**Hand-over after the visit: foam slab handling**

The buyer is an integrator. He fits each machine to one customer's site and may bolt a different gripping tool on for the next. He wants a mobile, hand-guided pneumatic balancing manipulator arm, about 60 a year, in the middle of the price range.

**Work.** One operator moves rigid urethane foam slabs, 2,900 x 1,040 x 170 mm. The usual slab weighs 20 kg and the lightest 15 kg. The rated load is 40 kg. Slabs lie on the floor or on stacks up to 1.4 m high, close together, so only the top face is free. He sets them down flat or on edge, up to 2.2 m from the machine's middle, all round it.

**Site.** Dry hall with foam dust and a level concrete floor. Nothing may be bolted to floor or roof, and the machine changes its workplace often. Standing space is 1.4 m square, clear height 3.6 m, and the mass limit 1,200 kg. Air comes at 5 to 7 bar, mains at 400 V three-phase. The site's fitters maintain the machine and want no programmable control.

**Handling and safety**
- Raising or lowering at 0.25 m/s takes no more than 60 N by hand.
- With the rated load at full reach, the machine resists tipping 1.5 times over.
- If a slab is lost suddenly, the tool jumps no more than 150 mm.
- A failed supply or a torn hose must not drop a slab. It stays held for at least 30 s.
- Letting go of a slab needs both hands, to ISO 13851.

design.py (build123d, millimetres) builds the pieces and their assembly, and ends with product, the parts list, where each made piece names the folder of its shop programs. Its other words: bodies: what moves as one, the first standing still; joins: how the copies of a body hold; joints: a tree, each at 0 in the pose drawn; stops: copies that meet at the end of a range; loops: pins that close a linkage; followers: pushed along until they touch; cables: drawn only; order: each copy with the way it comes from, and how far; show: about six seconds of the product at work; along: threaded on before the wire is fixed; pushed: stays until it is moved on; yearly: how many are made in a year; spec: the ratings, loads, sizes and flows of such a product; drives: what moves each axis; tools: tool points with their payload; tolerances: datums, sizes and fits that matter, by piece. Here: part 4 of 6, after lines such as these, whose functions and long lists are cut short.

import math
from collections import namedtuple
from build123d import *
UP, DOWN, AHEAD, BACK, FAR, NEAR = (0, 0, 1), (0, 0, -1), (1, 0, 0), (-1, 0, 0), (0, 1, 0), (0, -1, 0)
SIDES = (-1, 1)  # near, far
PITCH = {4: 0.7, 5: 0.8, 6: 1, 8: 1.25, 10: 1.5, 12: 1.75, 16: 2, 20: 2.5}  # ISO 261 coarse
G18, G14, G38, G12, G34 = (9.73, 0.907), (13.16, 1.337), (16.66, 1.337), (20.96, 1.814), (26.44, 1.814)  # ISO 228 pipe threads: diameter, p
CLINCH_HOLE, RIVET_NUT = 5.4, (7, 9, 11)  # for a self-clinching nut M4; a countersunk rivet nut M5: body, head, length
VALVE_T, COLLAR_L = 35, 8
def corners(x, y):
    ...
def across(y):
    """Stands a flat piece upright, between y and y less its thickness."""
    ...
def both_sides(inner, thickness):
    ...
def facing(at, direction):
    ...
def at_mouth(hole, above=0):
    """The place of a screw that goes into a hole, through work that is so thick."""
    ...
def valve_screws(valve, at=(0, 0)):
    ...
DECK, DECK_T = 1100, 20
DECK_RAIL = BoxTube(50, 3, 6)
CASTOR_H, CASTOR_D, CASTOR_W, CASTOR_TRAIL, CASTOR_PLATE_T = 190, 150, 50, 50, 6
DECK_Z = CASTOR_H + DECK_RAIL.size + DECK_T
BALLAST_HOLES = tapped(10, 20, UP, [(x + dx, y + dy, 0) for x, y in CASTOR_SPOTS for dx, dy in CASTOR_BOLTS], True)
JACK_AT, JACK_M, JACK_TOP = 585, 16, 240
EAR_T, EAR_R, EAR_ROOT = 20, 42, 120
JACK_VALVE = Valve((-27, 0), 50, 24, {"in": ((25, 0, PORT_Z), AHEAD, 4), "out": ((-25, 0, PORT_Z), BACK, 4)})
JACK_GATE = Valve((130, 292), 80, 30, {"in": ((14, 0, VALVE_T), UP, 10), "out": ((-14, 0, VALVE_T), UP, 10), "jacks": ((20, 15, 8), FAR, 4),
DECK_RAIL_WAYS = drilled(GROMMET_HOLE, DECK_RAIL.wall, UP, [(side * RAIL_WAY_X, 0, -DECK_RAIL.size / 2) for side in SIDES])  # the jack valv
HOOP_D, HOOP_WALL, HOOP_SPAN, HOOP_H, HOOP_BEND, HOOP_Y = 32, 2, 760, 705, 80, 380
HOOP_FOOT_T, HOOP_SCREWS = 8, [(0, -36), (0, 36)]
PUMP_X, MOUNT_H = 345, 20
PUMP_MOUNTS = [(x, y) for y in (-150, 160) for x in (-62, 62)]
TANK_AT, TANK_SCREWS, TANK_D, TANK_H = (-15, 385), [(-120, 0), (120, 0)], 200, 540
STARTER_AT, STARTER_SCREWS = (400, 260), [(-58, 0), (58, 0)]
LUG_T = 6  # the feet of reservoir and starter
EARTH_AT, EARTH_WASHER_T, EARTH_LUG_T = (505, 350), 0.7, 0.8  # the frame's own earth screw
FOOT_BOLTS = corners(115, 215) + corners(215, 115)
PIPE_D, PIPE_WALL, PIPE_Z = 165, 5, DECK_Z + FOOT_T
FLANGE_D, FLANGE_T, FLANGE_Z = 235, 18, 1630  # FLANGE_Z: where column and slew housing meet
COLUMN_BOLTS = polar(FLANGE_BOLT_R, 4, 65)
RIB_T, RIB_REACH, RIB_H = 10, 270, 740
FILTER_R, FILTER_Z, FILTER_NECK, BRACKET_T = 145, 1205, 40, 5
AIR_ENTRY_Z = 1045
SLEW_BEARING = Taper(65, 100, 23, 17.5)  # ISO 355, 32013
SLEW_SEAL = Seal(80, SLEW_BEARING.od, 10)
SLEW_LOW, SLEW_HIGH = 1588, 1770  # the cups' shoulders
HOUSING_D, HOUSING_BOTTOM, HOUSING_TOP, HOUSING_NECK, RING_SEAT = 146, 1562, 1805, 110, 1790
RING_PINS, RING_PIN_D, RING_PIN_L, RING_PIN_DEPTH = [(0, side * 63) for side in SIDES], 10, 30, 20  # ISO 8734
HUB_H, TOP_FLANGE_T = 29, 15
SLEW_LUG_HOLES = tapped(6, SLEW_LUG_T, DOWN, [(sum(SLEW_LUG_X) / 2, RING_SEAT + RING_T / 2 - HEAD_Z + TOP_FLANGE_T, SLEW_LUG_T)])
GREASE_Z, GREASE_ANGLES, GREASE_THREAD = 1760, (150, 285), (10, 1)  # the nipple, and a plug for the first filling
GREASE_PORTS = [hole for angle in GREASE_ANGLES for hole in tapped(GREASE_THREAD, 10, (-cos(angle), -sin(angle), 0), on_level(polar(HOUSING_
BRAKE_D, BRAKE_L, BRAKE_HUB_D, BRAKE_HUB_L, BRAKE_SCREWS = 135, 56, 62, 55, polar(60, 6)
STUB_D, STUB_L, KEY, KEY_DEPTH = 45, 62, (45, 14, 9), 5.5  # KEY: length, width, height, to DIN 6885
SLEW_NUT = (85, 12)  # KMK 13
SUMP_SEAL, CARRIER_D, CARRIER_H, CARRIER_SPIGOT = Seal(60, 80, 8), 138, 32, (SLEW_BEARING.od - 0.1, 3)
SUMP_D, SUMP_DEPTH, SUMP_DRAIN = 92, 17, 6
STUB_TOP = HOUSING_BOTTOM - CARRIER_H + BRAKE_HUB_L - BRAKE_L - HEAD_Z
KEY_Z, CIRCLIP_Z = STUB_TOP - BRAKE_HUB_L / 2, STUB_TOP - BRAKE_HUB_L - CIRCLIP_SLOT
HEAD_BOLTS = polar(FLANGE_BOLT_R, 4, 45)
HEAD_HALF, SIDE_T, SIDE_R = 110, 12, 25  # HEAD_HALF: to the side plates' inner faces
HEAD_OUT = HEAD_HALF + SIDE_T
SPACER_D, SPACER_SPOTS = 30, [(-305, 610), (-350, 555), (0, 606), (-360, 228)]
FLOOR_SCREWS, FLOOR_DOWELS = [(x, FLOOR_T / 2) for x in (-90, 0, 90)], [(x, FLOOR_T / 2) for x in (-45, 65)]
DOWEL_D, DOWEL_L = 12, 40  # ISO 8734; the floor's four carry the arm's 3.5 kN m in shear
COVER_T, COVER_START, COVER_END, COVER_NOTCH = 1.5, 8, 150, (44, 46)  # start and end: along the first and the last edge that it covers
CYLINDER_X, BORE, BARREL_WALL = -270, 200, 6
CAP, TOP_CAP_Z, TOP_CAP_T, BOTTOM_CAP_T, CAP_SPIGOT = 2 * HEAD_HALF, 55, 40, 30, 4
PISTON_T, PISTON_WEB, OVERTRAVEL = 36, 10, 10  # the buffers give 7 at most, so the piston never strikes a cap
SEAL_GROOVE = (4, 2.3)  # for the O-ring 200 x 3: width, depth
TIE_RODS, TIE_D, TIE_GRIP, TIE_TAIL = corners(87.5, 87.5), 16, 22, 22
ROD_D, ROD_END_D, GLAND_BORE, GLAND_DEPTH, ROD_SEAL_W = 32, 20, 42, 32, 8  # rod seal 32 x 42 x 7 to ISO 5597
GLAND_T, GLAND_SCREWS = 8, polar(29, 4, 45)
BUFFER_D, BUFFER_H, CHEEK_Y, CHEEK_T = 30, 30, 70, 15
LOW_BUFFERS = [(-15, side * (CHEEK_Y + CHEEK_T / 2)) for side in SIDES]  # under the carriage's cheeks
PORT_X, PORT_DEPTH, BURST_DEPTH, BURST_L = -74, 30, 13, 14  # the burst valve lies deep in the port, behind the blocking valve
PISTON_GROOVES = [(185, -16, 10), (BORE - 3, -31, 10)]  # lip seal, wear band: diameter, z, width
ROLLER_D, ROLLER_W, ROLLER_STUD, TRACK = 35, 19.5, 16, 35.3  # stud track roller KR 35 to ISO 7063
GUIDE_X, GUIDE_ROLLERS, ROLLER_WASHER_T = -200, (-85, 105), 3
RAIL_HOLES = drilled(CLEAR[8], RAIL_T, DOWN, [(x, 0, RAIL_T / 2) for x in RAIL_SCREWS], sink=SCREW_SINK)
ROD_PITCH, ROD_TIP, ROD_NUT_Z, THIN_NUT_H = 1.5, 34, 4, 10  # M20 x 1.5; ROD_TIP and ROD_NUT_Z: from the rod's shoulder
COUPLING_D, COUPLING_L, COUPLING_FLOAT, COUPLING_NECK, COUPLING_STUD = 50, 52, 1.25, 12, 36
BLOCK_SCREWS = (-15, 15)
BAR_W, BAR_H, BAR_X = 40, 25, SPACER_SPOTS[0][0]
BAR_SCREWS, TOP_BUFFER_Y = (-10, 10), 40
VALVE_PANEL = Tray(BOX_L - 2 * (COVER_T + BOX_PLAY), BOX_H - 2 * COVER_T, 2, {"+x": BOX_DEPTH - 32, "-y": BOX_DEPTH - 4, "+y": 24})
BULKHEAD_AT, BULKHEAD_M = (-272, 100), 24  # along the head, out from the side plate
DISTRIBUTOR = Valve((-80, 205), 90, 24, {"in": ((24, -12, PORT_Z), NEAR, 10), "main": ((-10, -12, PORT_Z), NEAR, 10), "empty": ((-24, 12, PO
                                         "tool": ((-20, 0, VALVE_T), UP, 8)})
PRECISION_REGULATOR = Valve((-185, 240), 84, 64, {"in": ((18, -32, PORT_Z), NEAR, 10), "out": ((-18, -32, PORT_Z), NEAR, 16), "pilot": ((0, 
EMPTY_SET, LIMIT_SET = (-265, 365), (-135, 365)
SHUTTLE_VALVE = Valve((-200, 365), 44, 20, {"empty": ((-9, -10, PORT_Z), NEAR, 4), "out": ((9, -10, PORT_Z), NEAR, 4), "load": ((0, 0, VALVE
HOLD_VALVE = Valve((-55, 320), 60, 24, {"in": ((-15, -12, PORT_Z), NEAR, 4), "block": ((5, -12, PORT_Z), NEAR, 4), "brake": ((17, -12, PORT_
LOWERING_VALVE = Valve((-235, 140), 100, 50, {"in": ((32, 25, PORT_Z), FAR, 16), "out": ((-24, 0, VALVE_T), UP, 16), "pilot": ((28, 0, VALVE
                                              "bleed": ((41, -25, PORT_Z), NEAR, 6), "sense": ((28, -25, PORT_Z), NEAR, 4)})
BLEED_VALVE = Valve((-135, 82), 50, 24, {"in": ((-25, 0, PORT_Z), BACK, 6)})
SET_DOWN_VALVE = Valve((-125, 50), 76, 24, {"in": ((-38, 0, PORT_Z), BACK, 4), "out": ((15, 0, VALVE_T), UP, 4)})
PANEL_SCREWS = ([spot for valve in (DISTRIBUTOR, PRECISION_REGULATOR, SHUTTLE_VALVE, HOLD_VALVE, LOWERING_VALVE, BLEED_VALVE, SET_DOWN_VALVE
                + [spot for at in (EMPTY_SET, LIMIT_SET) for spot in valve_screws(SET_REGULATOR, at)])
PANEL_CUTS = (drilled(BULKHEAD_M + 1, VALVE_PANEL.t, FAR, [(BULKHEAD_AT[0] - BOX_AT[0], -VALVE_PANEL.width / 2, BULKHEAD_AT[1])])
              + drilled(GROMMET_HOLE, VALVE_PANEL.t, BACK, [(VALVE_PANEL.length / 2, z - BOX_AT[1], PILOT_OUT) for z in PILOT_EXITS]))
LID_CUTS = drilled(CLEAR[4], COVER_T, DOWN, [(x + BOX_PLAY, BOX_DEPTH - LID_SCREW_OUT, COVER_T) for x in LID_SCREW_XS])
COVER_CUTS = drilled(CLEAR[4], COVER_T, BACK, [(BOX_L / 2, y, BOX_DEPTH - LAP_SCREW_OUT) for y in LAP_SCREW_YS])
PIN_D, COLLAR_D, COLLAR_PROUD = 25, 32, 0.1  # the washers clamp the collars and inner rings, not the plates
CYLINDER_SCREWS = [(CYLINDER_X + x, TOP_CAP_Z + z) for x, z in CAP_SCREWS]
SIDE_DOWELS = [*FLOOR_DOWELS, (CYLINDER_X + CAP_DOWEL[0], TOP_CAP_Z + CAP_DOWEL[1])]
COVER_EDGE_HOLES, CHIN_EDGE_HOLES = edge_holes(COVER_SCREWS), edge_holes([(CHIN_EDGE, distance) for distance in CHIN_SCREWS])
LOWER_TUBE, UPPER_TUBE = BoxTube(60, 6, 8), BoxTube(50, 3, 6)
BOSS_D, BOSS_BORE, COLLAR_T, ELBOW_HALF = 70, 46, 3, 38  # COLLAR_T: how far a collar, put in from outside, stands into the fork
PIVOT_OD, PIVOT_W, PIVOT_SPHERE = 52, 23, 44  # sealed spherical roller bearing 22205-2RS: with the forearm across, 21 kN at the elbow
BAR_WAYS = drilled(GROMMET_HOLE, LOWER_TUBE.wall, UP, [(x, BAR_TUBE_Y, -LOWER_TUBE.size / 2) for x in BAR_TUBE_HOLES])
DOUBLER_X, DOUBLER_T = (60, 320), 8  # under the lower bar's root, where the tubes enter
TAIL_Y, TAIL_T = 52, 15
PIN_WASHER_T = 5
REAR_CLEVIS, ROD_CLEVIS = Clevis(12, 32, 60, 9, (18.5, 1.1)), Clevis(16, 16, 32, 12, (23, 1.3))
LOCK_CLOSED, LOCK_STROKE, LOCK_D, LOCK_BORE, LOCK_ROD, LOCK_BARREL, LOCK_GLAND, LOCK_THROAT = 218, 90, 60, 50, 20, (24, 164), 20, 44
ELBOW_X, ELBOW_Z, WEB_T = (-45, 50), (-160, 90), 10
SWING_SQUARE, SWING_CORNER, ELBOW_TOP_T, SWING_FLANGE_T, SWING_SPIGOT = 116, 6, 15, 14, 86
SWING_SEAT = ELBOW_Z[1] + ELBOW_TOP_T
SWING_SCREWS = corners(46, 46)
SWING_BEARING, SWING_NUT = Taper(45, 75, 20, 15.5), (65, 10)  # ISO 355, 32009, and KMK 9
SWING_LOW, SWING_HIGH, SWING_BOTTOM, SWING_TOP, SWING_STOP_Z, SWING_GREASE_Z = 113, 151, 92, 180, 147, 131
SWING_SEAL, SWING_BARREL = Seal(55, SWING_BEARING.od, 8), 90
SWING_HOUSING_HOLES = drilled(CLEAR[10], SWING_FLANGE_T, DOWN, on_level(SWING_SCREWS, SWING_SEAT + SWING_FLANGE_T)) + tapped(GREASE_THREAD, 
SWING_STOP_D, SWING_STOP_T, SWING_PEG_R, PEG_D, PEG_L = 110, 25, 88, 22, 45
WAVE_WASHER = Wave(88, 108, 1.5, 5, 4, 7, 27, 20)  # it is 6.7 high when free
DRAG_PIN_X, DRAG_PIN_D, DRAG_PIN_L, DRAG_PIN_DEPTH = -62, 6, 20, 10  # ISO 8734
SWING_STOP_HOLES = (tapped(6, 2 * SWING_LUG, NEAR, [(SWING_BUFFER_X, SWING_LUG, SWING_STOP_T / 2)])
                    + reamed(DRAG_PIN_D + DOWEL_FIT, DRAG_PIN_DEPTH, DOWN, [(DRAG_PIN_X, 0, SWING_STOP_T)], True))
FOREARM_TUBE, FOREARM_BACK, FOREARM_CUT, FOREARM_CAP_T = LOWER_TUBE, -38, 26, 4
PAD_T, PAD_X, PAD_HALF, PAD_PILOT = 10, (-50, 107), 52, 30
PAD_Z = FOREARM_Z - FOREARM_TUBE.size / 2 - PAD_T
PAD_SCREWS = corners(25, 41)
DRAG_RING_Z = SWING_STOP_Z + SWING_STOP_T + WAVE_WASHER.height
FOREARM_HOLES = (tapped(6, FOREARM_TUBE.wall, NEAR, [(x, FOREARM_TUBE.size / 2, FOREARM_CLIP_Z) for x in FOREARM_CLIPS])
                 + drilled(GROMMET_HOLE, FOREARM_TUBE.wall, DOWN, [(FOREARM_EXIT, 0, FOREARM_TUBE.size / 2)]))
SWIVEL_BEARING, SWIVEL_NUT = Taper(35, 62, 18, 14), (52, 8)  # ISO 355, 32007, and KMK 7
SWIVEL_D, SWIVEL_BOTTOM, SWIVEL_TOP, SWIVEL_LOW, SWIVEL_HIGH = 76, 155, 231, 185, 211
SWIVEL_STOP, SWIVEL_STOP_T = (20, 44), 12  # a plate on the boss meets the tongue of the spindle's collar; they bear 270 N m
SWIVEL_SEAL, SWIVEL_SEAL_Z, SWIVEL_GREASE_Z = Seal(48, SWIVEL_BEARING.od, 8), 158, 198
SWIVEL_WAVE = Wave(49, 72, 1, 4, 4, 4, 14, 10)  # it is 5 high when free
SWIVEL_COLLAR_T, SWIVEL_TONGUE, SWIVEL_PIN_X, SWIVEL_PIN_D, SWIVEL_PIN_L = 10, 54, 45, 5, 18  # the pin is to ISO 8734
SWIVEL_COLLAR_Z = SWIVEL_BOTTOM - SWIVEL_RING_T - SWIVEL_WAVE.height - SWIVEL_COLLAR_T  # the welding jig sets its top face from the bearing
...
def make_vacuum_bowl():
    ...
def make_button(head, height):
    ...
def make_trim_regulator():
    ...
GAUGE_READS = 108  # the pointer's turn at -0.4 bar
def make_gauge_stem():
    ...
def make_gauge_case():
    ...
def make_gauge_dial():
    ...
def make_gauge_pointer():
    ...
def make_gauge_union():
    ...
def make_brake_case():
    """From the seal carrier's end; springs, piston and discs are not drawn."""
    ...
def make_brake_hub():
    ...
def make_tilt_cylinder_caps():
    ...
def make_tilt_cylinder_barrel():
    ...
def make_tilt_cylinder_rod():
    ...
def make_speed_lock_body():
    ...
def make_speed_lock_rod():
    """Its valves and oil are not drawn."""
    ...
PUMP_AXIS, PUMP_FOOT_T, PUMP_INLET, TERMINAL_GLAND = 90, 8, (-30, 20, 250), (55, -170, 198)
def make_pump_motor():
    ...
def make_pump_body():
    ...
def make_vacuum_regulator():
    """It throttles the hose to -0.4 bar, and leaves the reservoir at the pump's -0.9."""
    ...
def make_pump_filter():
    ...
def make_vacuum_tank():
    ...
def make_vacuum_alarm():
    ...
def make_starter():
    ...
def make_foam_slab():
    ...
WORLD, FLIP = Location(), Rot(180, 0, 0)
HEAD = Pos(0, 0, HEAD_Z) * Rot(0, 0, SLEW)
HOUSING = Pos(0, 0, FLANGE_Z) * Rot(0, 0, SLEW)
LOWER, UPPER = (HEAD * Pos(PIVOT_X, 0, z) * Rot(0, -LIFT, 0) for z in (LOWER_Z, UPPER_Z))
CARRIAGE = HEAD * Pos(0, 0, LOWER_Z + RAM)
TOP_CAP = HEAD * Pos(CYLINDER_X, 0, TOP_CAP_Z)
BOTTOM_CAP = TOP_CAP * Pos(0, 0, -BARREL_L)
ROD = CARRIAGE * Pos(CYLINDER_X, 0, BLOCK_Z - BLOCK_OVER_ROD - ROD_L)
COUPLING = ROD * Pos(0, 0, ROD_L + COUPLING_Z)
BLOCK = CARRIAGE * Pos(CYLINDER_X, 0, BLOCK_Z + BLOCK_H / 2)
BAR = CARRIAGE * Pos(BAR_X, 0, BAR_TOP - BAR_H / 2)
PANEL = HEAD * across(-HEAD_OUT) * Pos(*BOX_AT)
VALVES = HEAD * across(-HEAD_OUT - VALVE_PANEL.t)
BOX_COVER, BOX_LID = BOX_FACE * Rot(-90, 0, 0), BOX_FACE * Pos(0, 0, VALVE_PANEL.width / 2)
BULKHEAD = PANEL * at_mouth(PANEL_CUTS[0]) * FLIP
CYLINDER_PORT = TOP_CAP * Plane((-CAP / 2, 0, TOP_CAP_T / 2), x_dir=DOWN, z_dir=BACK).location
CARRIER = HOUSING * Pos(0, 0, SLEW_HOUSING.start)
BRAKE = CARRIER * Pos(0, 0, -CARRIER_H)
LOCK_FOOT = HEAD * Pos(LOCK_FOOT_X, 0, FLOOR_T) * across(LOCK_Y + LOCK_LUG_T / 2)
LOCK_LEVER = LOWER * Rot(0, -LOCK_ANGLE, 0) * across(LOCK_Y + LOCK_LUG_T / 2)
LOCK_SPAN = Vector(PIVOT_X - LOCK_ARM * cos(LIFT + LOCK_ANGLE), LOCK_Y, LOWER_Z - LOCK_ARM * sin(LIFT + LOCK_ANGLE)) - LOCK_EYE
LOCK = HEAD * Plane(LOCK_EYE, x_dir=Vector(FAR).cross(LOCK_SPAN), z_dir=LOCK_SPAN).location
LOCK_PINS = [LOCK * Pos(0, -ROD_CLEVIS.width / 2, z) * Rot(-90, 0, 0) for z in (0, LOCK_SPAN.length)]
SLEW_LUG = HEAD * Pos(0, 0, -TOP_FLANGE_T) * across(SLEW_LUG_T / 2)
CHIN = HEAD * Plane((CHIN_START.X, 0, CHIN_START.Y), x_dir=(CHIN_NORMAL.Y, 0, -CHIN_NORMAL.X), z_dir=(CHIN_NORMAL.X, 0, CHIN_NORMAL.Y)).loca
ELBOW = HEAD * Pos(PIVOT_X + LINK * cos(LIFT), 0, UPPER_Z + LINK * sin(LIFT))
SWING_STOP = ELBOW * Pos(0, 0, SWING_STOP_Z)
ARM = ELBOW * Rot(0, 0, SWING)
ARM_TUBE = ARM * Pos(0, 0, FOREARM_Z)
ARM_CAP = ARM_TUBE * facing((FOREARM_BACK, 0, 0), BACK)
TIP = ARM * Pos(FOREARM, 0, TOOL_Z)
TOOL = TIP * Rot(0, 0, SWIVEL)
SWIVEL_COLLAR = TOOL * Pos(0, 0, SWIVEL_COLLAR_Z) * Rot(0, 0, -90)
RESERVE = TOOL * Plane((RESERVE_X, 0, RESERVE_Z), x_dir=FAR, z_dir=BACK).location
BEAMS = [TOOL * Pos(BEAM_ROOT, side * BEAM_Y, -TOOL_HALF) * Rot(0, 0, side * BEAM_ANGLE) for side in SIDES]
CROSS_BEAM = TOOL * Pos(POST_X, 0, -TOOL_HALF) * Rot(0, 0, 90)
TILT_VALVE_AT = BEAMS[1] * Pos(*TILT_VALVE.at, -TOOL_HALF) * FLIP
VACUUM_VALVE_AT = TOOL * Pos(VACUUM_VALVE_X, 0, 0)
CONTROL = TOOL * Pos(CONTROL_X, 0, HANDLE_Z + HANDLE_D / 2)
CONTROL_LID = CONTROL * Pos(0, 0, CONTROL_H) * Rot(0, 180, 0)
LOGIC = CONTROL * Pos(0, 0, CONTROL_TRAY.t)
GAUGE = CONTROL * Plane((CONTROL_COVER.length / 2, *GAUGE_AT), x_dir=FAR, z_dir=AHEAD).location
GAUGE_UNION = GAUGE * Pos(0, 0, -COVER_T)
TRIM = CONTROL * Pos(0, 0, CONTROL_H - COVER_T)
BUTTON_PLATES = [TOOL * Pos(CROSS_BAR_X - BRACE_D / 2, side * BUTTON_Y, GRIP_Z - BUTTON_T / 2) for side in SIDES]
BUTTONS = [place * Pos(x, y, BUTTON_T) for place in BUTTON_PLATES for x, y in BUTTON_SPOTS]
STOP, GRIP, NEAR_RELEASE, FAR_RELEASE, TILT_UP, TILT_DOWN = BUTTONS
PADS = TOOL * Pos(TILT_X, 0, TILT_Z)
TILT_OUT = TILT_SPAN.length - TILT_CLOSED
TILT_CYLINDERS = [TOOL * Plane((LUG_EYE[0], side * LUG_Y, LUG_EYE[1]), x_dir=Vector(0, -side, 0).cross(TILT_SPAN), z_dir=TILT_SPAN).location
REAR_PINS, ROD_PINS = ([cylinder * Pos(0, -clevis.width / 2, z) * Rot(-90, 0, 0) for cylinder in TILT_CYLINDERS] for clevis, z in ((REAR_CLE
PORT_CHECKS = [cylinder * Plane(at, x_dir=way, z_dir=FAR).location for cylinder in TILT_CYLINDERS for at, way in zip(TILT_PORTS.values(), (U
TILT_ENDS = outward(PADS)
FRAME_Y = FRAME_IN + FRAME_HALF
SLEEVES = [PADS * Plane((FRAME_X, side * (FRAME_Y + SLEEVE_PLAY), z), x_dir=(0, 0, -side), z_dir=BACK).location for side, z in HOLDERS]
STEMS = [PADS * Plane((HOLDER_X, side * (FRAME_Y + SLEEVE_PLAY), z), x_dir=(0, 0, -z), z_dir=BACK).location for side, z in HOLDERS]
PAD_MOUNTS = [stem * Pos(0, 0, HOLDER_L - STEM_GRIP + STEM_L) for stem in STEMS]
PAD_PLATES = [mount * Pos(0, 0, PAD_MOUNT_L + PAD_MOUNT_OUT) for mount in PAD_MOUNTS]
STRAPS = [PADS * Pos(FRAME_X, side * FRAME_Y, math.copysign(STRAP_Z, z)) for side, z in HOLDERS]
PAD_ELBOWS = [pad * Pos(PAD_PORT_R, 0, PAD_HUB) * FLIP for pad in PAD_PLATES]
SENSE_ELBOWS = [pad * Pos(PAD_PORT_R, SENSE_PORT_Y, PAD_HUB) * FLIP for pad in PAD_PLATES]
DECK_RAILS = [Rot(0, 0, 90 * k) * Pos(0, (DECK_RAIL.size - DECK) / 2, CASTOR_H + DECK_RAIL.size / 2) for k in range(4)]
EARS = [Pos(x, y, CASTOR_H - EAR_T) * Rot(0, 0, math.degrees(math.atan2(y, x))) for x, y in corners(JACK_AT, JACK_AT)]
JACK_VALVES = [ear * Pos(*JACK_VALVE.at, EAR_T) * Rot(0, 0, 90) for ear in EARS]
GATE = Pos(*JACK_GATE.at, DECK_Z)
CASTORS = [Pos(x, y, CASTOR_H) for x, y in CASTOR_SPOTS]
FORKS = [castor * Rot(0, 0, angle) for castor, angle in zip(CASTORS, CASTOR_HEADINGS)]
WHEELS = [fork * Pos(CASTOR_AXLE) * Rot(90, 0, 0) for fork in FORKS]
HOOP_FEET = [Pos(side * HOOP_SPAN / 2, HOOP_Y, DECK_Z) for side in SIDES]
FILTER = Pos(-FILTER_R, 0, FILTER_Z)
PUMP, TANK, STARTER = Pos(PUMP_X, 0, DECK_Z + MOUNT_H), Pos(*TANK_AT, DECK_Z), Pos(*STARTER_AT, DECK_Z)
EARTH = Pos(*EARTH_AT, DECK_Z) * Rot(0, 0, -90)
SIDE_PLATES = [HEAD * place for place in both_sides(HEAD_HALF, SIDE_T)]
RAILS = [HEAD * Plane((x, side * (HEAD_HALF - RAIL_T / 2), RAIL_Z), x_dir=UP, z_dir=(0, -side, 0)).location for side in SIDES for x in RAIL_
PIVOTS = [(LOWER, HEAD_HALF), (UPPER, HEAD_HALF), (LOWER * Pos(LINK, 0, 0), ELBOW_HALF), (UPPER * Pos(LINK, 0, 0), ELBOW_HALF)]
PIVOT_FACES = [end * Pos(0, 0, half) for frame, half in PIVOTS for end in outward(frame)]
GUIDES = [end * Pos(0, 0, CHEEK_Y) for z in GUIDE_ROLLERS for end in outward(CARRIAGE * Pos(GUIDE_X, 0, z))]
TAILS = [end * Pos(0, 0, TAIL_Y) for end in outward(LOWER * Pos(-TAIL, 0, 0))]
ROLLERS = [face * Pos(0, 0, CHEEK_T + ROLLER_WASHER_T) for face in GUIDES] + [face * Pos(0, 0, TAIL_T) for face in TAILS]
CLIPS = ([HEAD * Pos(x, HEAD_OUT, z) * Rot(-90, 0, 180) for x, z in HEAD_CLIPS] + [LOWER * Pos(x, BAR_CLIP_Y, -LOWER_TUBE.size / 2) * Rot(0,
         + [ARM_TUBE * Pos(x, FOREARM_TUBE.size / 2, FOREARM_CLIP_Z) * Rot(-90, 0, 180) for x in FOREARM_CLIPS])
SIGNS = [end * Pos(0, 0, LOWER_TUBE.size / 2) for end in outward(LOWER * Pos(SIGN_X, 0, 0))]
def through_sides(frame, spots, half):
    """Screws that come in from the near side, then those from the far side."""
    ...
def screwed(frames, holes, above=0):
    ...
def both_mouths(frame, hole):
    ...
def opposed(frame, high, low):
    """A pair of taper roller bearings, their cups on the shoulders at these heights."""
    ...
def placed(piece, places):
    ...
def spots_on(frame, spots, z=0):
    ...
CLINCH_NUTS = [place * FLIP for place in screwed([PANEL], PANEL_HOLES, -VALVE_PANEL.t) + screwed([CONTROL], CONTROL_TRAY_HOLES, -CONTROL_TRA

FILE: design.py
WALL_GROMMETS = [facing((-PIPE_D / 2, 0, AIR_ENTRY_Z), BACK), *screwed([LOWER], BAR_WAYS), ARM_TUBE * at_mouth(FOREARM_HOLES[-1])]
SLEW_BEARINGS, SWING_BEARINGS, SWIVEL_BEARINGS = opposed(WORLD, SLEW_HIGH, SLEW_LOW), opposed(ELBOW, SWING_HIGH, SWING_LOW), opposed(TIP, SWIVEL_HIGH, SWIVEL_LOW)
NIPPLES = [HOUSING * at_mouth(GREASE_PORTS[0]), ELBOW * at_mouth(SWING_HOUSING_HOLES[-1]), TIP * at_mouth(SWIVEL_BOSS_HOLES[-1])]
GREASE_PLUG = HOUSING * at_mouth(GREASE_PORTS[1])
STOP_BUFFERS = both_mouths(SLEW_LUG, SLEW_LUG_HOLES[0]) + both_mouths(SWING_STOP, SWING_STOP_HOLES[0])
RAIL_GROMMETS = screwed(DECK_RAILS, DECK_RAIL_WAYS)
LOGIC_NUTS = [place * FLIP for place in spots_on(CONTROL, LOGIC_SCREWS)]

if __name__ == "__main__":
    assembly = Compound(children=[
        Pos(0, 0, DECK_Z - DECK_T) * make_deck_plate(),  # Deck plate-1
        *placed(make_deck_rail(), DECK_RAILS),  # Deck rail
        *placed(make_grommet(DECK_RAIL.wall), RAIL_GROMMETS),  # Rail grommet
        Pos(0, 0, CASTOR_H) * make_ballast(),  # Ballast-1
        *placed(make_jack_ear(), EARS),  # Jack ear
        *placed(make_jack(), spots_on(WORLD, corners(JACK_AT, JACK_AT))),  # Jack
        *placed(make_nut(JACK_M, 8), spots_on(WORLD, corners(JACK_AT, JACK_AT), CASTOR_H - EAR_T - 8)),  # Jack nut
        *placed(make_jack_valve(), JACK_VALVES),  # Jack valve
        GATE * make_valve(JACK_GATE),  # Jack gate-1
        *placed(make_cap_screw(5, 45), [place for valve in JACK_VALVES for place in spots_on(valve, valve_screws(JACK_VALVE), VALVE_T)] + spots_on(GATE, valve_screws(JACK_GATE), VALVE_T)),  # Jack valve screw
        *placed(make_castor_plate(), CASTORS),  # Castor plate
        *placed(make_castor_fork(), FORKS),  # Castor fork
        *placed(make_castor_hub(), WHEELS),  # Castor hub
        *placed(make_castor_tyre(), WHEELS),  # Castor tyre
        *placed(make_hex_bolt(10, 20), screwed([Pos(0, 0, CASTOR_H)], BALLAST_HOLES, CASTOR_PLATE_T)),  # Castor bolt
        Pos(0, HOOP_Y, DECK_Z + HOOP_FOOT_T) * make_push_handle(),  # Push handle-1
        *placed(make_handle_foot(), HOOP_FEET),  # Handle foot
        *placed(make_hex_bolt(8, 25), [place for foot in HOOP_FEET for place in spots_on(foot, HOOP_SCREWS, HOOP_FOOT_T)]),  # Handle foot bolt
        Pos(0, 0, DECK_Z) * make_column_foot(),  # Column foot-1
        Pos(0, 0, PIPE_Z) * make_column_pipe(),  # Column pipe-1
        *placed(make_column_rib(), [Pos(0, 0, PIPE_Z) * Rot(0, 0, 45 + 90 * k) * across(RIB_T / 2) for k in range(4)]),  # Column rib
        Pos(0, 0, FLANGE_Z - FLANGE_T) * make_column_flange(),  # Column flange-1
        *placed(make_grommet(LOWER_TUBE.wall), WALL_GROMMETS),  # Wall grommet
        Pos(0, 0, FILTER_Z) * make_regulator_bracket(),  # Regulator bracket-1
        *placed(make_washer(17, 30, 3), spots_on(WORLD, FOOT_BOLTS, PIPE_Z)),  # Foot washer
        *placed(make_hex_bolt(16, 40), spots_on(WORLD, FOOT_BOLTS, PIPE_Z + 3)),  # Foot bolt
        FILTER * make_filter_body(),  # Filter regulator body-1
        FILTER * make_filter_knob(),  # Filter regulator knob-1
        FILTER * Pos(0, 0, BRACKET_T) * make_nut(FILTER_NECK, 5, 46),  # Filter nut-1
        *placed(make_pump_mount(), spots_on(PUMP, PUMP_MOUNTS, -MOUNT_H)),  # Pump mount
        PUMP * make_pump_motor(),  # Pump motor-1
        PUMP * make_pump_body(),  # Pump body-1
        PUMP * facing((128, -55, 45), NEAR) * make_pump_filter(),  # Pump oil filter-1
        *placed(make_nylon_nut(8, 6.8, 9.2), spots_on(PUMP, PUMP_MOUNTS, PUMP_FOOT_T)),  # Pump nut
        PUMP * Pos(*PUMP_INLET) * make_vacuum_regulator(),  # Vacuum regulator-1
        TANK * make_vacuum_tank(),  # Vacuum reservoir-1
        TANK * Pos(0, 0, TANK_H) * make_vacuum_alarm(),  # Vacuum alarm-1
        STARTER * make_starter(),  # Motor starter-1
        *placed(make_hex_bolt(8, 20), spots_on(TANK, TANK_SCREWS, LUG_T) + spots_on(STARTER, STARTER_SCREWS, LUG_T)),  # Deck bolt
        EARTH * make_washer(6.4, 11, EARTH_WASHER_T),  # Earth washer-1
        EARTH * Pos(0, 0, EARTH_WASHER_T) * make_earth_lug(),  # Earth lug-1
        EARTH * Pos(0, 0, EARTH_WASHER_T + EARTH_LUG_T) * make_hex_bolt(6, 12),  # Earth screw-1
        HOUSING * make_slew_housing(),  # Slew housing-1
        Pos(0, 0, FLANGE_Z) * make_housing_flange(),  # Housing flange-1
        *placed(make_hex_bolt(12, 35), spots_on(WORLD, COLUMN_BOLTS, FLANGE_Z + FLANGE_T)),  # Column bolt
        *placed(make_taper_cup(SLEW_BEARING), SLEW_BEARINGS),  # Slew bearing cup
        *placed(make_taper_cone(SLEW_BEARING), SLEW_BEARINGS),  # Slew bearing cone
        Pos(0, 0, HOUSING_TOP) * FLIP * make_shaft_seal(SLEW_SEAL),  # Slew seal-1
        *placed(make_grease_nipple(), NIPPLES),  # Grease nipple
        GREASE_PLUG * make_socket_plug(GREASE_THREAD[0]),  # Grease plug-1
        *placed(make_dowel(RING_PIN_D, RING_PIN_L), spots_on(HOUSING, RING_PINS, RING_SEAT - FLANGE_Z - RING_PIN_DEPTH)),  # Ring pin

        HOUSING * Pos(0, 0, RING_SEAT - FLANGE_Z) * make_slew_stop_ring(),  # Slew stop ring-1
        HEAD * make_slew_spindle(),  # Slew spindle-1
        HEAD * make_slew_flange(),  # Slew flange-1
        Pos(0, 0, SLEW_LOW - SLEW_BEARING.width - SLEW_NUT[1]) * make_lock_nut(SLEW_BEARING.bore, SLEW_NUT),  # Slew nut-1
        SLEW_LUG * make_slew_stop_lug(),  # Slew stop lug-1
        *placed(make_stop_buffer(), STOP_BUFFERS),  # Stop buffer
        HEAD * Plane((STUB_D / 2 - KEY_DEPTH, 0, KEY_Z), x_dir=UP, z_dir=AHEAD).location * make_key(),  # Brake key-1
        CARRIER * make_seal_carrier(),  # Seal carrier-1
        CARRIER * Pos(0, 0, -SUMP_DEPTH - SUMP_SEAL.width) * make_shaft_seal(SUMP_SEAL),  # Sump seal-1
        BRAKE * make_brake_case(),  # Brake case-1
        HEAD * Pos(0, 0, STUB_TOP) * make_brake_hub(),  # Brake hub-1
        *placed(make_cap_screw(6, 100), [place * FLIP for place in spots_on(BRAKE, BRAKE_SCREWS, -BRAKE_L)]),  # Brake screw
        HEAD * Pos(0, 0, CIRCLIP_Z) * make_circlip(),  # Brake circlip-1
        HEAD * make_head_floor(),  # Head floor-1
        LOCK_FOOT * make_lock_foot(),  # Lock foot-1
        *placed(make_hex_bolt(12, 35), [place * FLIP for place in spots_on(HEAD, HEAD_BOLTS, -TOP_FLANGE_T)]),  # Head bolt
        SIDE_PLATES[0] * make_near_side_plate(),  # Near side plate-1
        HEAD * across(-HEAD_OUT) * make_side_rib(),  # Side rib-1
        SIDE_PLATES[1] * make_far_side_plate(),  # Far side plate-1
        *placed(make_cap_screw(12, 30), through_sides(HEAD, FLOOR_SCREWS + CYLINDER_SCREWS, HEAD_OUT)),  # Side screw
        *placed(make_dowel(DOWEL_D, DOWEL_L), through_sides(HEAD, SIDE_DOWELS, HEAD_OUT - DOWEL_L)),  # Side dowel
        *placed(make_head_spacer(), [HEAD * Pos(x, 0, z) * across(0) for x, z in SPACER_SPOTS]),  # Head spacer
        *placed(make_cap_screw(10, 30), through_sides(HEAD, SPACER_SPOTS, HEAD_OUT)),  # Spacer screw
        *placed(make_guide_rail(), RAILS),  # Guide rail
        *placed(make_countersunk_screw(8, 30), screwed(RAILS, RAIL_HOLES, -0.29)),  # Rail screw
        HEAD * across(0) * make_head_cover(),  # Head cover-1
        CHIN * make_chin_cover(),  # Chin cover-1
        *placed(make_button_screw(4, 8), screwed(SIDE_PLATES, COVER_EDGE_HOLES + CHIN_EDGE_HOLES, COVER_T)),  # Cover screw
        PANEL * make_valve_panel(),  # Valve panel-1
        VALVES * Pos(*DISTRIBUTOR.at) * make_valve(DISTRIBUTOR),  # Air distributor-1
        VALVES * Pos(*PRECISION_REGULATOR.at) * make_precision_regulator(),  # Precision regulator-1
        VALVES * Pos(*HOLD_VALVE.at) * make_valve(HOLD_VALVE),  # Hold valve-1
        VALVES * Pos(*SHUTTLE_VALVE.at) * make_valve(SHUTTLE_VALVE),  # Shuttle valve-1
        VALVES * Pos(*LOWERING_VALVE.at) * make_valve(LOWERING_VALVE),  # Lowering valve-1
        VALVES * Pos(*BLEED_VALVE.at) * make_knob_valve(BLEED_VALVE),  # Bleed valve-1
        VALVES * Pos(*SET_DOWN_VALVE.at) * make_knob_valve(SET_DOWN_VALVE),  # Set-down valve-1
        *placed(make_set_regulator(), spots_on(VALVES, (EMPTY_SET, LIMIT_SET))),  # Set regulator
        *placed(make_cap_screw(5, 45), spots_on(VALVES, PANEL_SCREWS, VALVE_T) + spots_on(LOGIC, LOGIC_SCREWS, VALVE_T) + spots_on(TILT_VALVE_AT, valve_screws(TILT_VALVE), VALVE_T)),  # Valve screw
        BULKHEAD * make_bulkhead(),  # Bulkhead union-1
        BULKHEAD * Pos(0, 0, VALVE_PANEL.t) * make_nut(BULKHEAD_M, 4, 30),  # Bulkhead nut-1
        BOX_COVER * make_valve_cover(),  # Valve cover-1
        BOX_LID * make_valve_lid(),  # Valve lid-1
        *placed(make_button_screw(4, 8), screwed([BOX_LID], LID_CUTS) + screwed([BOX_COVER], COVER_CUTS) + screwed([CONTROL_LID], CONTROL_COVER_CUTS)),  # Box screw
        *placed(make_clinch_nut(), CLINCH_NUTS),  # Clinch nut
        *placed(make_grommet(VALVE_PANEL.t), screwed([PANEL], PANEL_CUTS[1:]) + spots_on(LOGIC, CONTROL_WAYS)),  # Box grommet
        TOP_CAP * make_top_cap(),  # Top cap-1
        TOP_CAP * make_barrel(),  # Barrel-1
        BOTTOM_CAP * make_bottom_cap(),  # Bottom cap-1
        *placed(make_tie_rod(), spots_on(TOP_CAP, TIE_RODS)),  # Tie rod
        *placed(make_washer(17, 30, 3), spots_on(BOTTOM_CAP, TIE_RODS, -BOTTOM_CAP_T - 3)),  # Tie rod washer
        *placed(make_nut(TIE_D, 14.8), spots_on(BOTTOM_CAP, TIE_RODS, -BOTTOM_CAP_T - 17.8)),  # Tie rod nut
        TOP_CAP * Pos(0, 0, SEAL_GROOVE[1] / 2) * make_o_ring(BORE, 3),  # Cap O-ring-1
        TOP_CAP * Pos(0, 0, TOP_CAP_T - GLAND_DEPTH + 7) * FLIP * make_lip_seal(ROD_D - 0.05, GLAND_BORE, 7),  # Rod seal-1
        TOP_CAP * Pos(0, 0, TOP_CAP_T) * make_rod_gland(),  # Rod gland-1
        *placed(make_cap_screw(6, 20), spots_on(TOP_CAP, GLAND_SCREWS, TOP_CAP_T + GLAND_T)),  # Gland screw
        CYLINDER_PORT * Pos(0, 0, -BURST_DEPTH) * make_burst_valve(),  # Burst valve-1
        CYLINDER_PORT * make_blocking_valve(),  # Blocking valve-1
        BOTTOM_CAP * Pos(0, 0, -BOTTOM_CAP_T) * FLIP * make_screw_in(G12, 24, 10, 7),  # Silencer-1
        ROD * make_piston_rod(),  # Piston rod-1
        ROD * make_piston(),  # Piston-1
        ROD * Pos(0, 0, PISTON_GROOVES[0][1]) * make_lip_seal(PISTON_GROOVES[0][0], BORE, 9.5),  # Piston seal-1
        ROD * Pos(0, 0, PISTON_GROOVES[1][1] + 0.1) * make_wear_band(),  # Wear band-1
        ROD * Pos(0, 0, -0.75) * make_o_ring(ROD_END_D, 2),  # Rod O-ring-1
        ROD * Pos(0, 0, -PISTON_WEB) * FLIP * make_nylon_nut(ROD_END_D, 18, 24),  # Rod nut-1
        COUPLING * make_coupling_case(),  # Rod coupling case-1
        COUPLING * make_coupling_stud(),  # Rod coupling stud-1
        *placed(make_nut(ROD_END_D, THIN_NUT_H), [COUPLING * Pos(0, 0, z) for z in (-THIN_NUT_H, COUPLING_L + COUPLING_NECK)]),  # Coupling nut
        BLOCK * make_rod_block(),  # Rod block-1
        BAR * make_buffer_bar(),  # Buffer bar-1
        *placed(make_carriage_cheek(), [CARRIAGE * place for place in both_sides(CHEEK_Y, CHEEK_T)]),  # Carriage cheek
        *placed(make_cap_screw(12, 35), through_sides(BLOCK, [(x, 0) for x in BLOCK_SCREWS], CHEEK_Y + CHEEK_T)),  # Block screw
        *placed(make_cap_screw(8, 30), through_sides(BAR, [(x, 0) for x in BAR_SCREWS], CHEEK_Y + CHEEK_T)),  # Bar screw
        *placed(make_buffer(), spots_on(TOP_CAP, LOW_BUFFERS, TOP_CAP_T) + [BAR * Pos(0, side * TOP_BUFFER_Y, BAR_H / 2) for side in SIDES]),  # Lift buffer
        *placed(make_roller_stud(), ROLLERS),  # Roller stud
        *placed(make_roller_ring(), ROLLERS),  # Roller ring
        *placed(make_washer(17, 30, ROLLER_WASHER_T), [face * Pos(0, 0, CHEEK_T) for face in GUIDES]),  # Roller washer
        *placed(make_nut(ROLLER_STUD, 8), [face * FLIP for face in GUIDES + TAILS]),  # Roller nut
        LOWER * make_lower_bar(),  # Lower bar-1
        UPPER * make_upper_bar(),  # Upper bar-1
        LOWER * Pos(0, 0, -LOWER_TUBE.size / 2 - DOUBLER_T) * make_bar_doubler(),  # Bar doubler-1
        *placed(make_tail_plate(), [LOWER * place for place in both_sides(TAIL_Y, TAIL_T)]),  # Tail plate
        LOCK_LEVER * make_lock_lever(),  # Lock lever-1
        LOCK * make_speed_lock_body(),  # Speed lock body-1
        LOCK * Pos(0, 0, LOCK_SPAN.length - LOCK_CLOSED) * make_speed_lock_rod(),  # Speed lock rod-1
        *placed(make_head_boss(), [frame * across(0) for frame, _ in PIVOTS[:2]]),  # Head boss
        *placed(make_elbow_boss(), [frame * across(0) for frame, _ in PIVOTS[2:]]),  # Elbow boss
        *placed(make_head_sleeve(), [frame * across(0) for frame, _ in PIVOTS[:2]]),  # Head sleeve
        *placed(make_elbow_sleeve(), [frame * across(0) for frame, _ in PIVOTS[2:]]),  # Elbow sleeve
        *placed(make_head_pin(), [frame * across(0) for frame, _ in PIVOTS[:2]]),  # Head pin
        *placed(make_elbow_pin(), [frame * across(0) for frame, _ in PIVOTS[2:]]),  # Elbow pin
        *placed(make_pivot_outer_ring(), [face * Pos(0, 0, -COLLAR_T - PIVOT_W) for face in PIVOT_FACES]),  # Pivot outer ring
        *placed(make_pivot_inner_ring(), [face * Pos(0, 0, -COLLAR_T - PIVOT_W) for face in PIVOT_FACES]),  # Pivot inner ring
        *placed(make_pivot_collar(), [face * Pos(0, 0, -COLLAR_T) for face in PIVOT_FACES]),  # Pivot collar
        *placed(make_head_pin_washer(), [face * Pos(0, 0, SIDE_T + COLLAR_PROUD) for face in PIVOT_FACES[:4]]),  # Head pin washer
        *placed(make_elbow_pin_washer(), [face * Pos(0, 0, SIDE_T + COLLAR_PROUD) for face in PIVOT_FACES[4:]]),  # Elbow pin washer
        *placed(make_hex_bolt(10, 25), [face * Pos(0, 0, SIDE_T + COLLAR_PROUD + PIN_WASHER_T) for face in PIVOT_FACES]),  # Pin bolt
        *placed(make_hose_clip(), CLIPS),  # Hose clip
        *placed(make_button_screw(6, 10), [clip * Pos(0, 0, 3) for clip in CLIPS]),  # Clip screw
        *placed(make_arm_sign(), SIGNS),  # Arm sign
        *placed(make_elbow_cheek(), [ELBOW * place for place in both_sides(ELBOW_HALF, SIDE_T)]),  # Elbow cheek
        ELBOW * Pos(ELBOW_X[1] - WEB_T - 2, 0, ELBOW_Z[1]) * Rot(90, 90, 0) * make_elbow_web(),  # Elbow web-1
        ELBOW * Pos(0, 0, ELBOW_Z[1]) * make_elbow_top(),  # Elbow top-1
        ELBOW * make_swing_housing(),  # Swing housing-1
        *placed(make_cap_screw(10, 25), spots_on(ELBOW, SWING_SCREWS, SWING_SEAT + SWING_FLANGE_T)),  # Swing housing screw
        SWING_STOP * make_swing_stop(),  # Swing stop-1
        SWING_STOP * Pos(DRAG_PIN_X, 0, SWING_STOP_T - DRAG_PIN_DEPTH) * make_dowel(DRAG_PIN_D, DRAG_PIN_L),  # Drag pin-1
        SWING_STOP * Pos(0, 0, SWING_STOP_T) * make_wave_washer(WAVE_WASHER),  # Wave washer-1
        ELBOW * Pos(0, 0, DRAG_RING_Z) * make_drag_ring(),  # Drag ring-1
        ELBOW * Pos(0, 0, SWING_TOP) * FLIP * make_shaft_seal(SWING_SEAL),  # Swing seal-1
        ELBOW * Pos(0, 0, SWING_BOTTOM) * make_grease_cap(),  # Grease cap-1
        *placed(make_taper_cup(SWING_BEARING), SWING_BEARINGS),  # Swing bearing cup
        *placed(make_taper_cone(SWING_BEARING), SWING_BEARINGS),  # Swing bearing cone
        ARM * make_swing_spindle(),  # Swing spindle-1
        ARM * Pos(0, 0, SWING_LOW - SWING_BEARING.width - SWING_NUT[1]) * make_lock_nut(SWING_BEARING.bore, SWING_NUT),  # Swing nut-1
        ARM * Pos(0, 0, PAD_Z) * make_forearm_pad(),  # Forearm pad-1
        ARM * Pos(SWING_PEG_R, 0, PAD_Z) * make_stop_peg(),  # Stop peg-1
        *placed(make_cap_screw(8, 20), spots_on(ARM, PAD_SCREWS, PAD_Z + PAD_T)),  # Forearm screw
        ARM_TUBE * make_forearm_tube(),  # Forearm tube-1
        ARM_CAP * make_forearm_cap(),  # Forearm cap-1
        *placed(make_grommet(FOREARM_CAP_T), [ARM_CAP * Pos(0, 0, FOREARM_CAP_T), TIP * Pos(0, 0, SWIVEL_TOP + SWIVEL_CAP_H)]),  # Forearm grommet
        TIP * make_swivel_boss(),  # Swivel boss-1
        TIP * Pos(0, 0, SWIVEL_TOP) * make_swivel_cap(),  # Swivel cap-1
        TIP * Rot(0, 0, 90) * Pos(SWIVEL_D / 2, 0, SWIVEL_COLLAR_Z) * across(SWIVEL_STOP_T / 2) * make_swivel_stop(),  # Swivel stop-1
        TIP * Pos(0, 0, SWIVEL_SEAL_Z) * make_shaft_seal(SWIVEL_SEAL),  # Swivel seal-1
        *placed(make_taper_cup(SWIVEL_BEARING), SWIVEL_BEARINGS),  # Swivel bearing cup
        *placed(make_taper_cone(SWIVEL_BEARING), SWIVEL_BEARINGS),  # Swivel bearing cone
        TOOL * make_swivel_spindle(),  # Swivel spindle-1
        SWIVEL_COLLAR * make_swivel_collar(),  # Swivel collar-1
        SWIVEL_COLLAR * Pos(SWIVEL_PIN_X, 0, 0) * make_dowel(SWIVEL_PIN_D, SWIVEL_PIN_L),  # Swivel drag pin-1
        SWIVEL_COLLAR * Pos(0, 0, SWIVEL_COLLAR_T) * make_wave_washer(SWIVEL_WAVE),  # Swivel wave washer-1
        SWIVEL_COLLAR * Pos(0, 0, SWIVEL_COLLAR_T + SWIVEL_WAVE.height) * make_swivel_drag_ring(),  # Swivel drag ring-1
        TOOL * Pos(0, 0, SWIVEL_HIGH + SWIVEL_BEARING.width) * make_lock_nut(SWIVEL_BEARING.bore, SWIVEL_NUT),  # Swivel nut-1
        TOOL * Pos(0, 0, HUB_T) * make_tool_flange(),  # Tool flange-1
        TOOL * make_tool_hub(),  # Tool hub-1
        *placed(make_cap_screw(10, 25), spots_on(TOOL, HUB_SCREWS, HUB_T + TOOL_FLANGE_T)),  # Tool screw
        BEAMS[0] * make_near_beam(),  # Near beam-1
        BEAMS[1] * make_far_beam(),  # Far beam-1
        TOOL * Plane((BEAM_ROOT, 0, -TOOL_HALF), x_dir=FAR, z_dir=BACK).location * make_nose_plate(),  # Nose plate-1
        CROSS_BEAM * make_cross_beam(),  # Cross beam-1
        *placed(make_rivet_nut(), screwed([CROSS_BEAM], CROSS_BEAM_HOLES) + screwed(BEAMS[1:], FAR_BEAM_HOLES)),  # Rivet nut
        *placed(make_post(), [TOOL * Pos(POST_X, side * POST_Y, -POST_CAP_T) * Rot(0, 90, 0) for side in SIDES]),  # Post
        *placed(make_post_cap(), [TOOL * Pos(POST_X, side * POST_Y, -POST_CAP_T) for side in SIDES]),  # Post cap
        *placed(make_tilt_block(), [PADS * Pos(0, side * POST_Y, 0) for side in SIDES]),  # Tilt block
        *placed(make_cylinder_lug(), [TOOL * place for place in both_sides(LUG_Y - LUG_THICK / 2, LUG_THICK)]),  # Cylinder lug
        *placed(make_handle(), [TOOL * Pos(0, side * POST_Y, 0) for side in SIDES]),  # Handle
        *placed(make_handle_brace(), [TOOL * Pos(HANDLE_START, side * POST_Y, BRACE_Z) for side in SIDES]),  # Handle brace
        TOOL * Pos(CROSS_BAR_X, 0, GRIP_Z) * Rot(0, 90, 90) * make_cross_bar(),  # Cross bar-1
        *placed(make_round_plug(), [TOOL * facing((GRIP_END, side * POST_Y, GRIP_Z), AHEAD) for side in SIDES]),  # Grip plug
        *placed(make_handle_grommet(), [TOOL * Pos(HANDLE_TUBE_XS[1], side * POST_Y, GRIP_Z) for side in SIDES]),  # Handle grommet
        *placed(make_button_plate(), BUTTON_PLATES),  # Button plate
        *placed(make_button(22, 6), BUTTONS[1:]),  # Push button
        STOP * make_button(32, 16),  # Stop button-1
        *placed(make_nut(22, 2.5, 26), [button * Pos(0, 0, -BUTTON_T - 2.5) for button in BUTTONS]),  # Button nut
        CONTROL * make_control_tray(),  # Control tray-1
        CONTROL_LID * make_control_cover(),  # Control cover-1
        LOGIC * Pos(*TOOL_DISTRIBUTOR.at) * make_valve(TOOL_DISTRIBUTOR),  # Tool distributor-1
        LOGIC * Pos(*RUN_DISTRIBUTOR.at) * make_valve(RUN_DISTRIBUTOR),  # Run distributor-1
        LOGIC * Pos(*WARNING_VALVE.at) * make_warning_valve(),  # Warning valve-1
        LOGIC * Pos(*VACUUM_SWITCH.at) * make_valve(VACUUM_SWITCH),  # Vacuum switch-1
        LOGIC * Pos(*GRIP_MEMORY.at) * make_valve(GRIP_MEMORY),  # Grip memory-1
        LOGIC * Pos(*TWO_HAND_BLOCK.at) * make_valve(TWO_HAND_BLOCK),  # Two-hand block-1
        *placed(make_nylon_nut(5, 4.7, 6.2), LOGIC_NUTS),  # Logic nut

        TRIM * make_trim_regulator(),  # Trim regulator-1
        TRIM * Pos(0, 0, COVER_T) * make_nut(30, 4, 34),  # Trim nut-1
        GAUGE * make_gauge_stem(),  # Gauge stem-1
        GAUGE * make_gauge_case(),  # Gauge case-1
        GAUGE * make_gauge_dial(),  # Gauge dial-1
        GAUGE * Rot(0, 0, GAUGE_READS) * make_gauge_pointer(),  # Gauge pointer-1
        GAUGE_UNION * make_gauge_union(),  # Gauge union-1
        TOOL * make_manifold(),  # Manifold-1
        *placed(make_cap_screw(5, 60), spots_on(TOOL, MANIFOLD_SCREWS, MANIFOLD_H)),  # Manifold screw
        TOOL * Pos(HOSE_X, 0, MANIFOLD_H) * make_hose_tail(),  # Hose tail-1
        TOOL * facing((MANIFOLD_X[0], 0, GALLERY_Z), BACK) * make_screw_in(G38, 19, 9, 5),  # Manifold plug-1
        *placed(make_socket_plug(G18[0]), screwed([TOOL], TEST_PORTS)),  # Test plug
        RESERVE * make_reserve_bar(),  # Reserve bar-1
        RESERVE * make_tool_reserve(),  # Tool reserve-1
        *placed(make_button_screw(6, 10), spots_on(RESERVE, RESERVE_SCREWS, RESERVE_FOOT_T)),  # Reserve screw
        VACUUM_VALVE_AT * make_check_valve(),  # Check valve-1
        VACUUM_VALVE_AT * make_vacuum_valve(),  # Vacuum valve-1
        VACUUM_VALVE_AT * make_vacuum_bowl(),  # Vacuum filter bowl-1
        TILT_VALVE_AT * make_valve(TILT_VALVE),  # Tilt valve-1
        *placed(make_tilt_pin(), [end * Pos(0, 0, POST_Y + TOOL_HALF) for end in TILT_ENDS]),  # Tilt pin
        *placed(make_set_screw(8, 10), [PADS * Pos(0, side * POST_Y, -TILT_PIN_D / 2 - 9.99) * FLIP for side in SIDES]),  # Tilt pin screw
        *placed(make_tilt_cylinder_caps(), TILT_CYLINDERS),  # Tilt cylinder caps
        *placed(make_tilt_cylinder_barrel(), TILT_CYLINDERS),  # Tilt cylinder barrel
        *placed(make_tilt_cylinder_rod(), [cylinder * Pos(0, 0, TILT_OUT) for cylinder in TILT_CYLINDERS]),  # Tilt cylinder rod
        *placed(make_port_check(), PORT_CHECKS),  # Port check valve
        *placed(make_clevis_pin(REAR_CLEVIS), REAR_PINS),  # Rear clevis pin
        *placed(make_e_clip(REAR_CLEVIS), [pin * Pos(0, 0, REAR_CLEVIS.width + 0.32) for pin in REAR_PINS]),  # Rear clevis clip
        *placed(make_clevis_pin(ROD_CLEVIS), ROD_PINS + LOCK_PINS),  # Clevis pin
        *placed(make_e_clip(ROD_CLEVIS), [pin * Pos(0, 0, ROD_CLEVIS.width + 0.32) for pin in ROD_PINS + LOCK_PINS]),  # Clevis clip
        *placed(make_upright(), [PADS * Pos(FRAME_X, side * FRAME_Y, 0) * Rot(0, 90, 0) for side in SIDES]),  # Upright
        PADS * Pos(FRAME_X, 0, 0) * Rot(0, 0, 90) * make_frame_tube(),  # Frame tube-1
        *placed(make_pivot_plate(), [PADS * place for place in both_sides(FRAME_IN, PIVOT_PLATE_T)]),  # Pivot plate
        *placed(make_crank(), [PADS * place for place in both_sides(LUG_Y - CRANK_T / 2, CRANK_T)]),  # Crank
        *placed(make_tilt_bearing(), [end * Pos(0, 0, FRAME_IN + PIVOT_PLATE_T) for end in TILT_ENDS]),  # Tilt bearing
        *placed(make_tilt_bush(), [end * Pos(0, 0, FRAME_IN + PIVOT_PLATE_T) * FLIP for end in TILT_ENDS]),  # Tilt bush
        *placed(make_hex_bolt(8, 30), through_sides(PADS, TILT_BOLTS, FRAME_IN + PIVOT_PLATE_T + TILT_BEARING_T)),  # Tilt bearing bolt
        *placed(make_square_plug(FRAME_TUBE), [PADS * Pos(FRAME_X, side * FRAME_Y, 0) * end * Pos(0, 0, UPRIGHT_L / 2) for side in SIDES for end in (WORLD, FLIP)]),  # Upright plug
        *placed(make_holder_sleeve(), SLEEVES),  # Holder sleeve
        *placed(make_weld_nut(), screwed(SLEEVES, SLEEVE_HOLES)),  # Holder nut
        *placed(make_hex_bolt(6, 12), screwed(SLEEVES, SLEEVE_HOLES, 12 - SLEEVE_TUBE.wall - 2 * SLEEVE_PLAY)),  # Holder bolt
        *placed(make_holder_boss(), STEMS),  # Holder boss
        *placed(make_pad_stem(), [stem * Pos(0, 0, HOLDER_L - STEM_GRIP) for stem in STEMS]),  # Pad stem
        *placed(make_nut(STEM_D, 10), [stem * Pos(0, 0, HOLDER_L) for stem in STEMS]),  # Stem nut
        *placed(make_mount_body(), PAD_MOUNTS),  # Pad mount body
        *placed(make_mount_plunger(), PAD_MOUNTS),  # Pad mount plunger
        *placed(make_pad_plate(), PAD_PLATES),  # Pad plate
        *placed(make_pad_lip(), [pad * Pos(0, 0, PAD_HUB + DISC_T) for pad in PAD_PLATES]),  # Pad lip
        *placed(make_push_in_elbow(G14, 17, PAD_ELBOW_PORTS), PAD_ELBOWS),  # Pad elbow
        *placed(make_push_in_elbow(G18, 13, SENSE_ELBOW_PORTS), SENSE_ELBOWS),  # Sense elbow
        *placed(make_cable_tie(), STRAPS),  # Cable tie
        PADS * Pos(-PAD_FACE, 0, SLAB_Z) * make_foam_slab(),  # Foam slab-1
    ])


# ================================================================== the product

S235, S355, C45, SHEET, ALLOY = "mild steel S235", "structural steel S355", "steel C45", "steel DC01", "aluminium 6061-T6"
YELLOW, BLACK, ZINC = "#f0ac08 paint", "blackened steel", "zinc steel"


def copies(name, *numbers):
    return [f"{name}-{k}" for k in numbers]


def run(name, last, first=1):
    return copies(name, *range(first, last + 1))


def male(d, pitch, start, end):
    return {"male": True, "d": d, "pitch": pitch, "from": [0, 0, start], "to": [0, 0, end]}


def female(d, pitch, start, end, x=0, y=0):
    return {"male": False, "d": d, "pitch": pitch, "from": [x, y, start], "to": [x, y, end]}


def cut_threads(threads=(), holes=()):
    inside = [{"male": False, "d": hole.d, "pitch": hole.pitch, "from": list(hole.at), "to": list(Vector(hole.at) + Vector(hole.along) * hole.depth)} for hole in holes if hole.kind == "tapped"]
    return [male(*thread) for thread in threads] + inside


def made(material, finish, *names):
    return {name: {"folder": name.lower().replace(" ", "_"), "material": material, "finish": finish} for name in names}


def standard(finish, **sizes):
    return {name.replace("_", " "): {"bought": size, "finish": finish} for name, size in sizes.items()}


def unit(name, material, finish, grams, *threads, **more):
    return {"bought": name, "material": material, "finish": finish, "grams": grams, **({"threads": list(threads)} if threads else {}), **more}


def taper_pair(joint, name, cup, cone):
    return {f"{joint} bearing {ring}": unit(f"taper roller bearing {name}", "bearing steel 100Cr6", "ground steel", grams) for ring, grams in (("cup", cup), ("cone", cone))}


CASTOR_NAME = "heavy swivel castor, top plate 140 x 110, 150 x 50 cast polyurethane on iron, 700 kg"
PUMP_NAME = "oil-sealed vane vacuum pump 25 m3/h with check valve and motor 0.75 kW 400 V"
FILTER_NAME = "filter regulator with shut-off valve, reverse flow, mist separator and gauge, G3/8, 10 bar"
ROLLER_NAME = "stud track roller KR 35 PP, 35 x 18, stud M16x1.5"
TILT_NAME = "profile air cylinder 50 x 250 with rear and rod clevis, 1178 N at 6 bar"
BRAKE_NAME = "spring-applied, air-released multi-disc brake, 135 x 56, bore 45 with keyway, 360 N m, open at 4.5 bar"
COUPLING_NAME = "self-aligning rod coupling M20x1.5, 1.25 radial and 4 degrees, 20 kN"
MOUNT_NAME = "sprung ball mount for a suction pad, M16, stroke 25, 10 degrees, 1.5 kN"
GAUGE_NAME = "back-entry pressure gauge 50, vacuum -1 to 0 bar, G1/4"
PIVOT_NAME = "sealed spherical roller bearing 22205-2RS, 25 x 52 x 23, 44 kN static"
LOCK_NAME = "hydraulic speed lock (snubber) with two clevises 16, stroke 90, free to 28 mm/s with 110 N of drag, then locks both ways, yields at 32 kN and creeps 2 mm/s"
VACUUM_NAME = "air-piloted 3/2 vacuum valve, open without air, with filter, G1/2, four outlets, and a reserve port on its inlet side, each of the five with a stop that shuts at 60 l/min inward and has a 1 mm bypass"

PIECES = {
    **made(S235, YELLOW, "Deck plate", "Deck rail", "Ballast", "Jack ear", "Push handle", "Handle foot", "Column foot", "Column pipe", "Column rib", "Column flange", "Regulator bracket",
           "Housing flange", "Head floor", "Near side plate", "Far side plate", "Elbow cheek", "Elbow web", "Elbow top", "Swing stop",
           "Forearm cap", "Swivel cap", "Tool flange", "Tool hub", "Near beam", "Far beam", "Nose plate", "Cross beam", "Post", "Post cap", "Tilt block", "Cylinder lug", "Handle", "Handle brace",
           "Cross bar", "Button plate", "Upright", "Frame tube", "Pivot plate", "Crank", "Tilt bearing", "Holder sleeve", "Holder boss", "Side rib", "Reserve bar"),
    **made(S355, YELLOW, "Slew housing", "Slew spindle", "Slew flange", "Lower bar", "Upper bar", "Tail plate", "Head boss", "Elbow boss", "Swing housing", "Forearm tube", "Swivel boss", "Swivel spindle",
           "Slew stop ring", "Slew stop lug", "Bar doubler", "Forearm pad", "Stop peg", "Swivel stop", "Swivel collar", "Lock foot", "Lock lever"),
    **made(SHEET, YELLOW, "Head cover", "Chin cover", "Valve panel", "Valve cover", "Valve lid", "Control tray", "Control cover"),
    **made(S235, ZINC, "Head spacer", "Rod block", "Buffer bar", "Head sleeve", "Elbow sleeve", "Pivot collar", "Head pin washer", "Elbow pin washer"),
    **made(S235, BLACK, "Seal carrier"),
    **made(C45, ZINC, "Tie rod", "Pad stem", "Tilt pin"),
    **made(C45, BLACK, "Guide rail", "Head pin", "Elbow pin"),
    **made(C45, YELLOW, "Swing spindle"),
    **made(C45, "chrome", "Piston rod"),
    **made("wear steel 450 HB", BLACK, "Carriage cheek"),
    **made(ALLOY, "black paint", "Top cap", "Bottom cap"),
    **made(ALLOY, "anodised aluminium", "Barrel", "Piston", "Pad plate"),
    **made(ALLOY, YELLOW, "Manifold"),
    **made("phosphor bronze", "bronze", "Rod gland"),
    **made("phenolic laminate", "#6b4423 plastic", "Drag ring", "Swivel drag ring"),
    **made("foam", "black rubber", "Pad lip"),
    **standard(ZINC, Jack_nut="ISO4035 M16", Castor_bolt="ISO4017 M10x20", Handle_foot_bolt="ISO4017 M8x25", Foot_washer="ISO7089 M16", Foot_bolt="ISO4017 M16x40", Pump_nut="ISO7040 M8",
               Deck_bolt="ISO4017 M8x20", Column_bolt="ISO4017 M12x35", Head_bolt="ISO4017 M12x35", Cover_screw="ISO7380 M4x8", Box_screw="ISO7380 M4x8", Rod_nut="ISO7040 M20",
               Roller_nut="ISO4035 M16x1.5", Roller_washer="ISO7089 M16", Coupling_nut="ISO4035 M20x1.5", Pin_bolt="ISO4017 M10x25", Clip_screw="ISO7380 M6x10", Tilt_bearing_bolt="ISO4017 M8x30", Holder_bolt="ISO4017 M6x12", Stem_nut="ISO4035 M20",
               Valve_screw="ISO4762 M5x45", Logic_nut="ISO7040 M5", Manifold_screw="ISO4762 M5x60", Tool_screw="ISO4762 M10x25", Forearm_screw="ISO4762 M8x20", Swing_housing_screw="ISO4762 M10x25", Clevis_clip="DIN6799 12",
               Rear_clevis_clip="DIN6799 9", Clinch_nut="CLINCH M4", Earth_screw="ISO4017 M6x12", Jack_valve_screw="ISO4762 M5x45", Reserve_screw="ISO7380 M6x10"),
    **standard(BLACK, Side_screw="ISO4762 M12x30", Spacer_screw="ISO4762 M10x30", Rail_screw="ISO10642 M8x30", Brake_screw="ISO4762 M6x100",
               Tie_rod_washer="ISO7089 M16", Tie_rod_nut="ISO4032 M16", Gland_screw="ISO4762 M6x20", Block_screw="ISO4762 M12x35",
               Bar_screw="ISO4762 M8x30", Tilt_pin_screw="ISO4026 M8x10"),
    **{name: unit(f"hardened dowel pin {d} m6 x {length}, steel, ISO 8734", "hardened steel", "ground steel", grams)
       for name, d, length, grams in (("Ring pin", RING_PIN_D, RING_PIN_L, 18), ("Side dowel", DOWEL_D, DOWEL_L, 35), ("Drag pin", DRAG_PIN_D, DRAG_PIN_L, 4.4),
                                      ("Swivel drag pin", SWIVEL_PIN_D, SWIVEL_PIN_L, 2.7))},
    "Pivot outer ring": unit(PIVOT_NAME, "bearing steel 100Cr6", "ground steel", 120),
    "Pivot inner ring": unit(PIVOT_NAME, "bearing steel 100Cr6", "ground steel", 140),
    "Rivet nut": unit("blind rivet nut M5, countersunk head, sheet 1.5-4, steel", "steel", ZINC, 1.7, female(5, PITCH[5], -4, -RIVET_NUT[2])),
    "Holder nut": unit("square weld nut M6, DIN 928, bare steel", "steel", YELLOW, 2.8, female(6, PITCH[6], 0, WELD_NUT[1])),
    "Earth washer": unit("toothed lock washer M6, DIN 6798 A", "spring steel", ZINC, 0.4),
    "Earth lug": unit("bare crimp ring terminal M6, 1.5-2.5 mm2", "copper, tinned", "tin", 1.06),
    "Cap O-ring": {"bought": "ORING 200x3", "material": "rubber NBR"},
    "Rod O-ring": {"bought": "ORING 20x2", "material": "rubber NBR"},
    **taper_pair("Slew", "32013, 65 x 100 x 23", 200, 430),
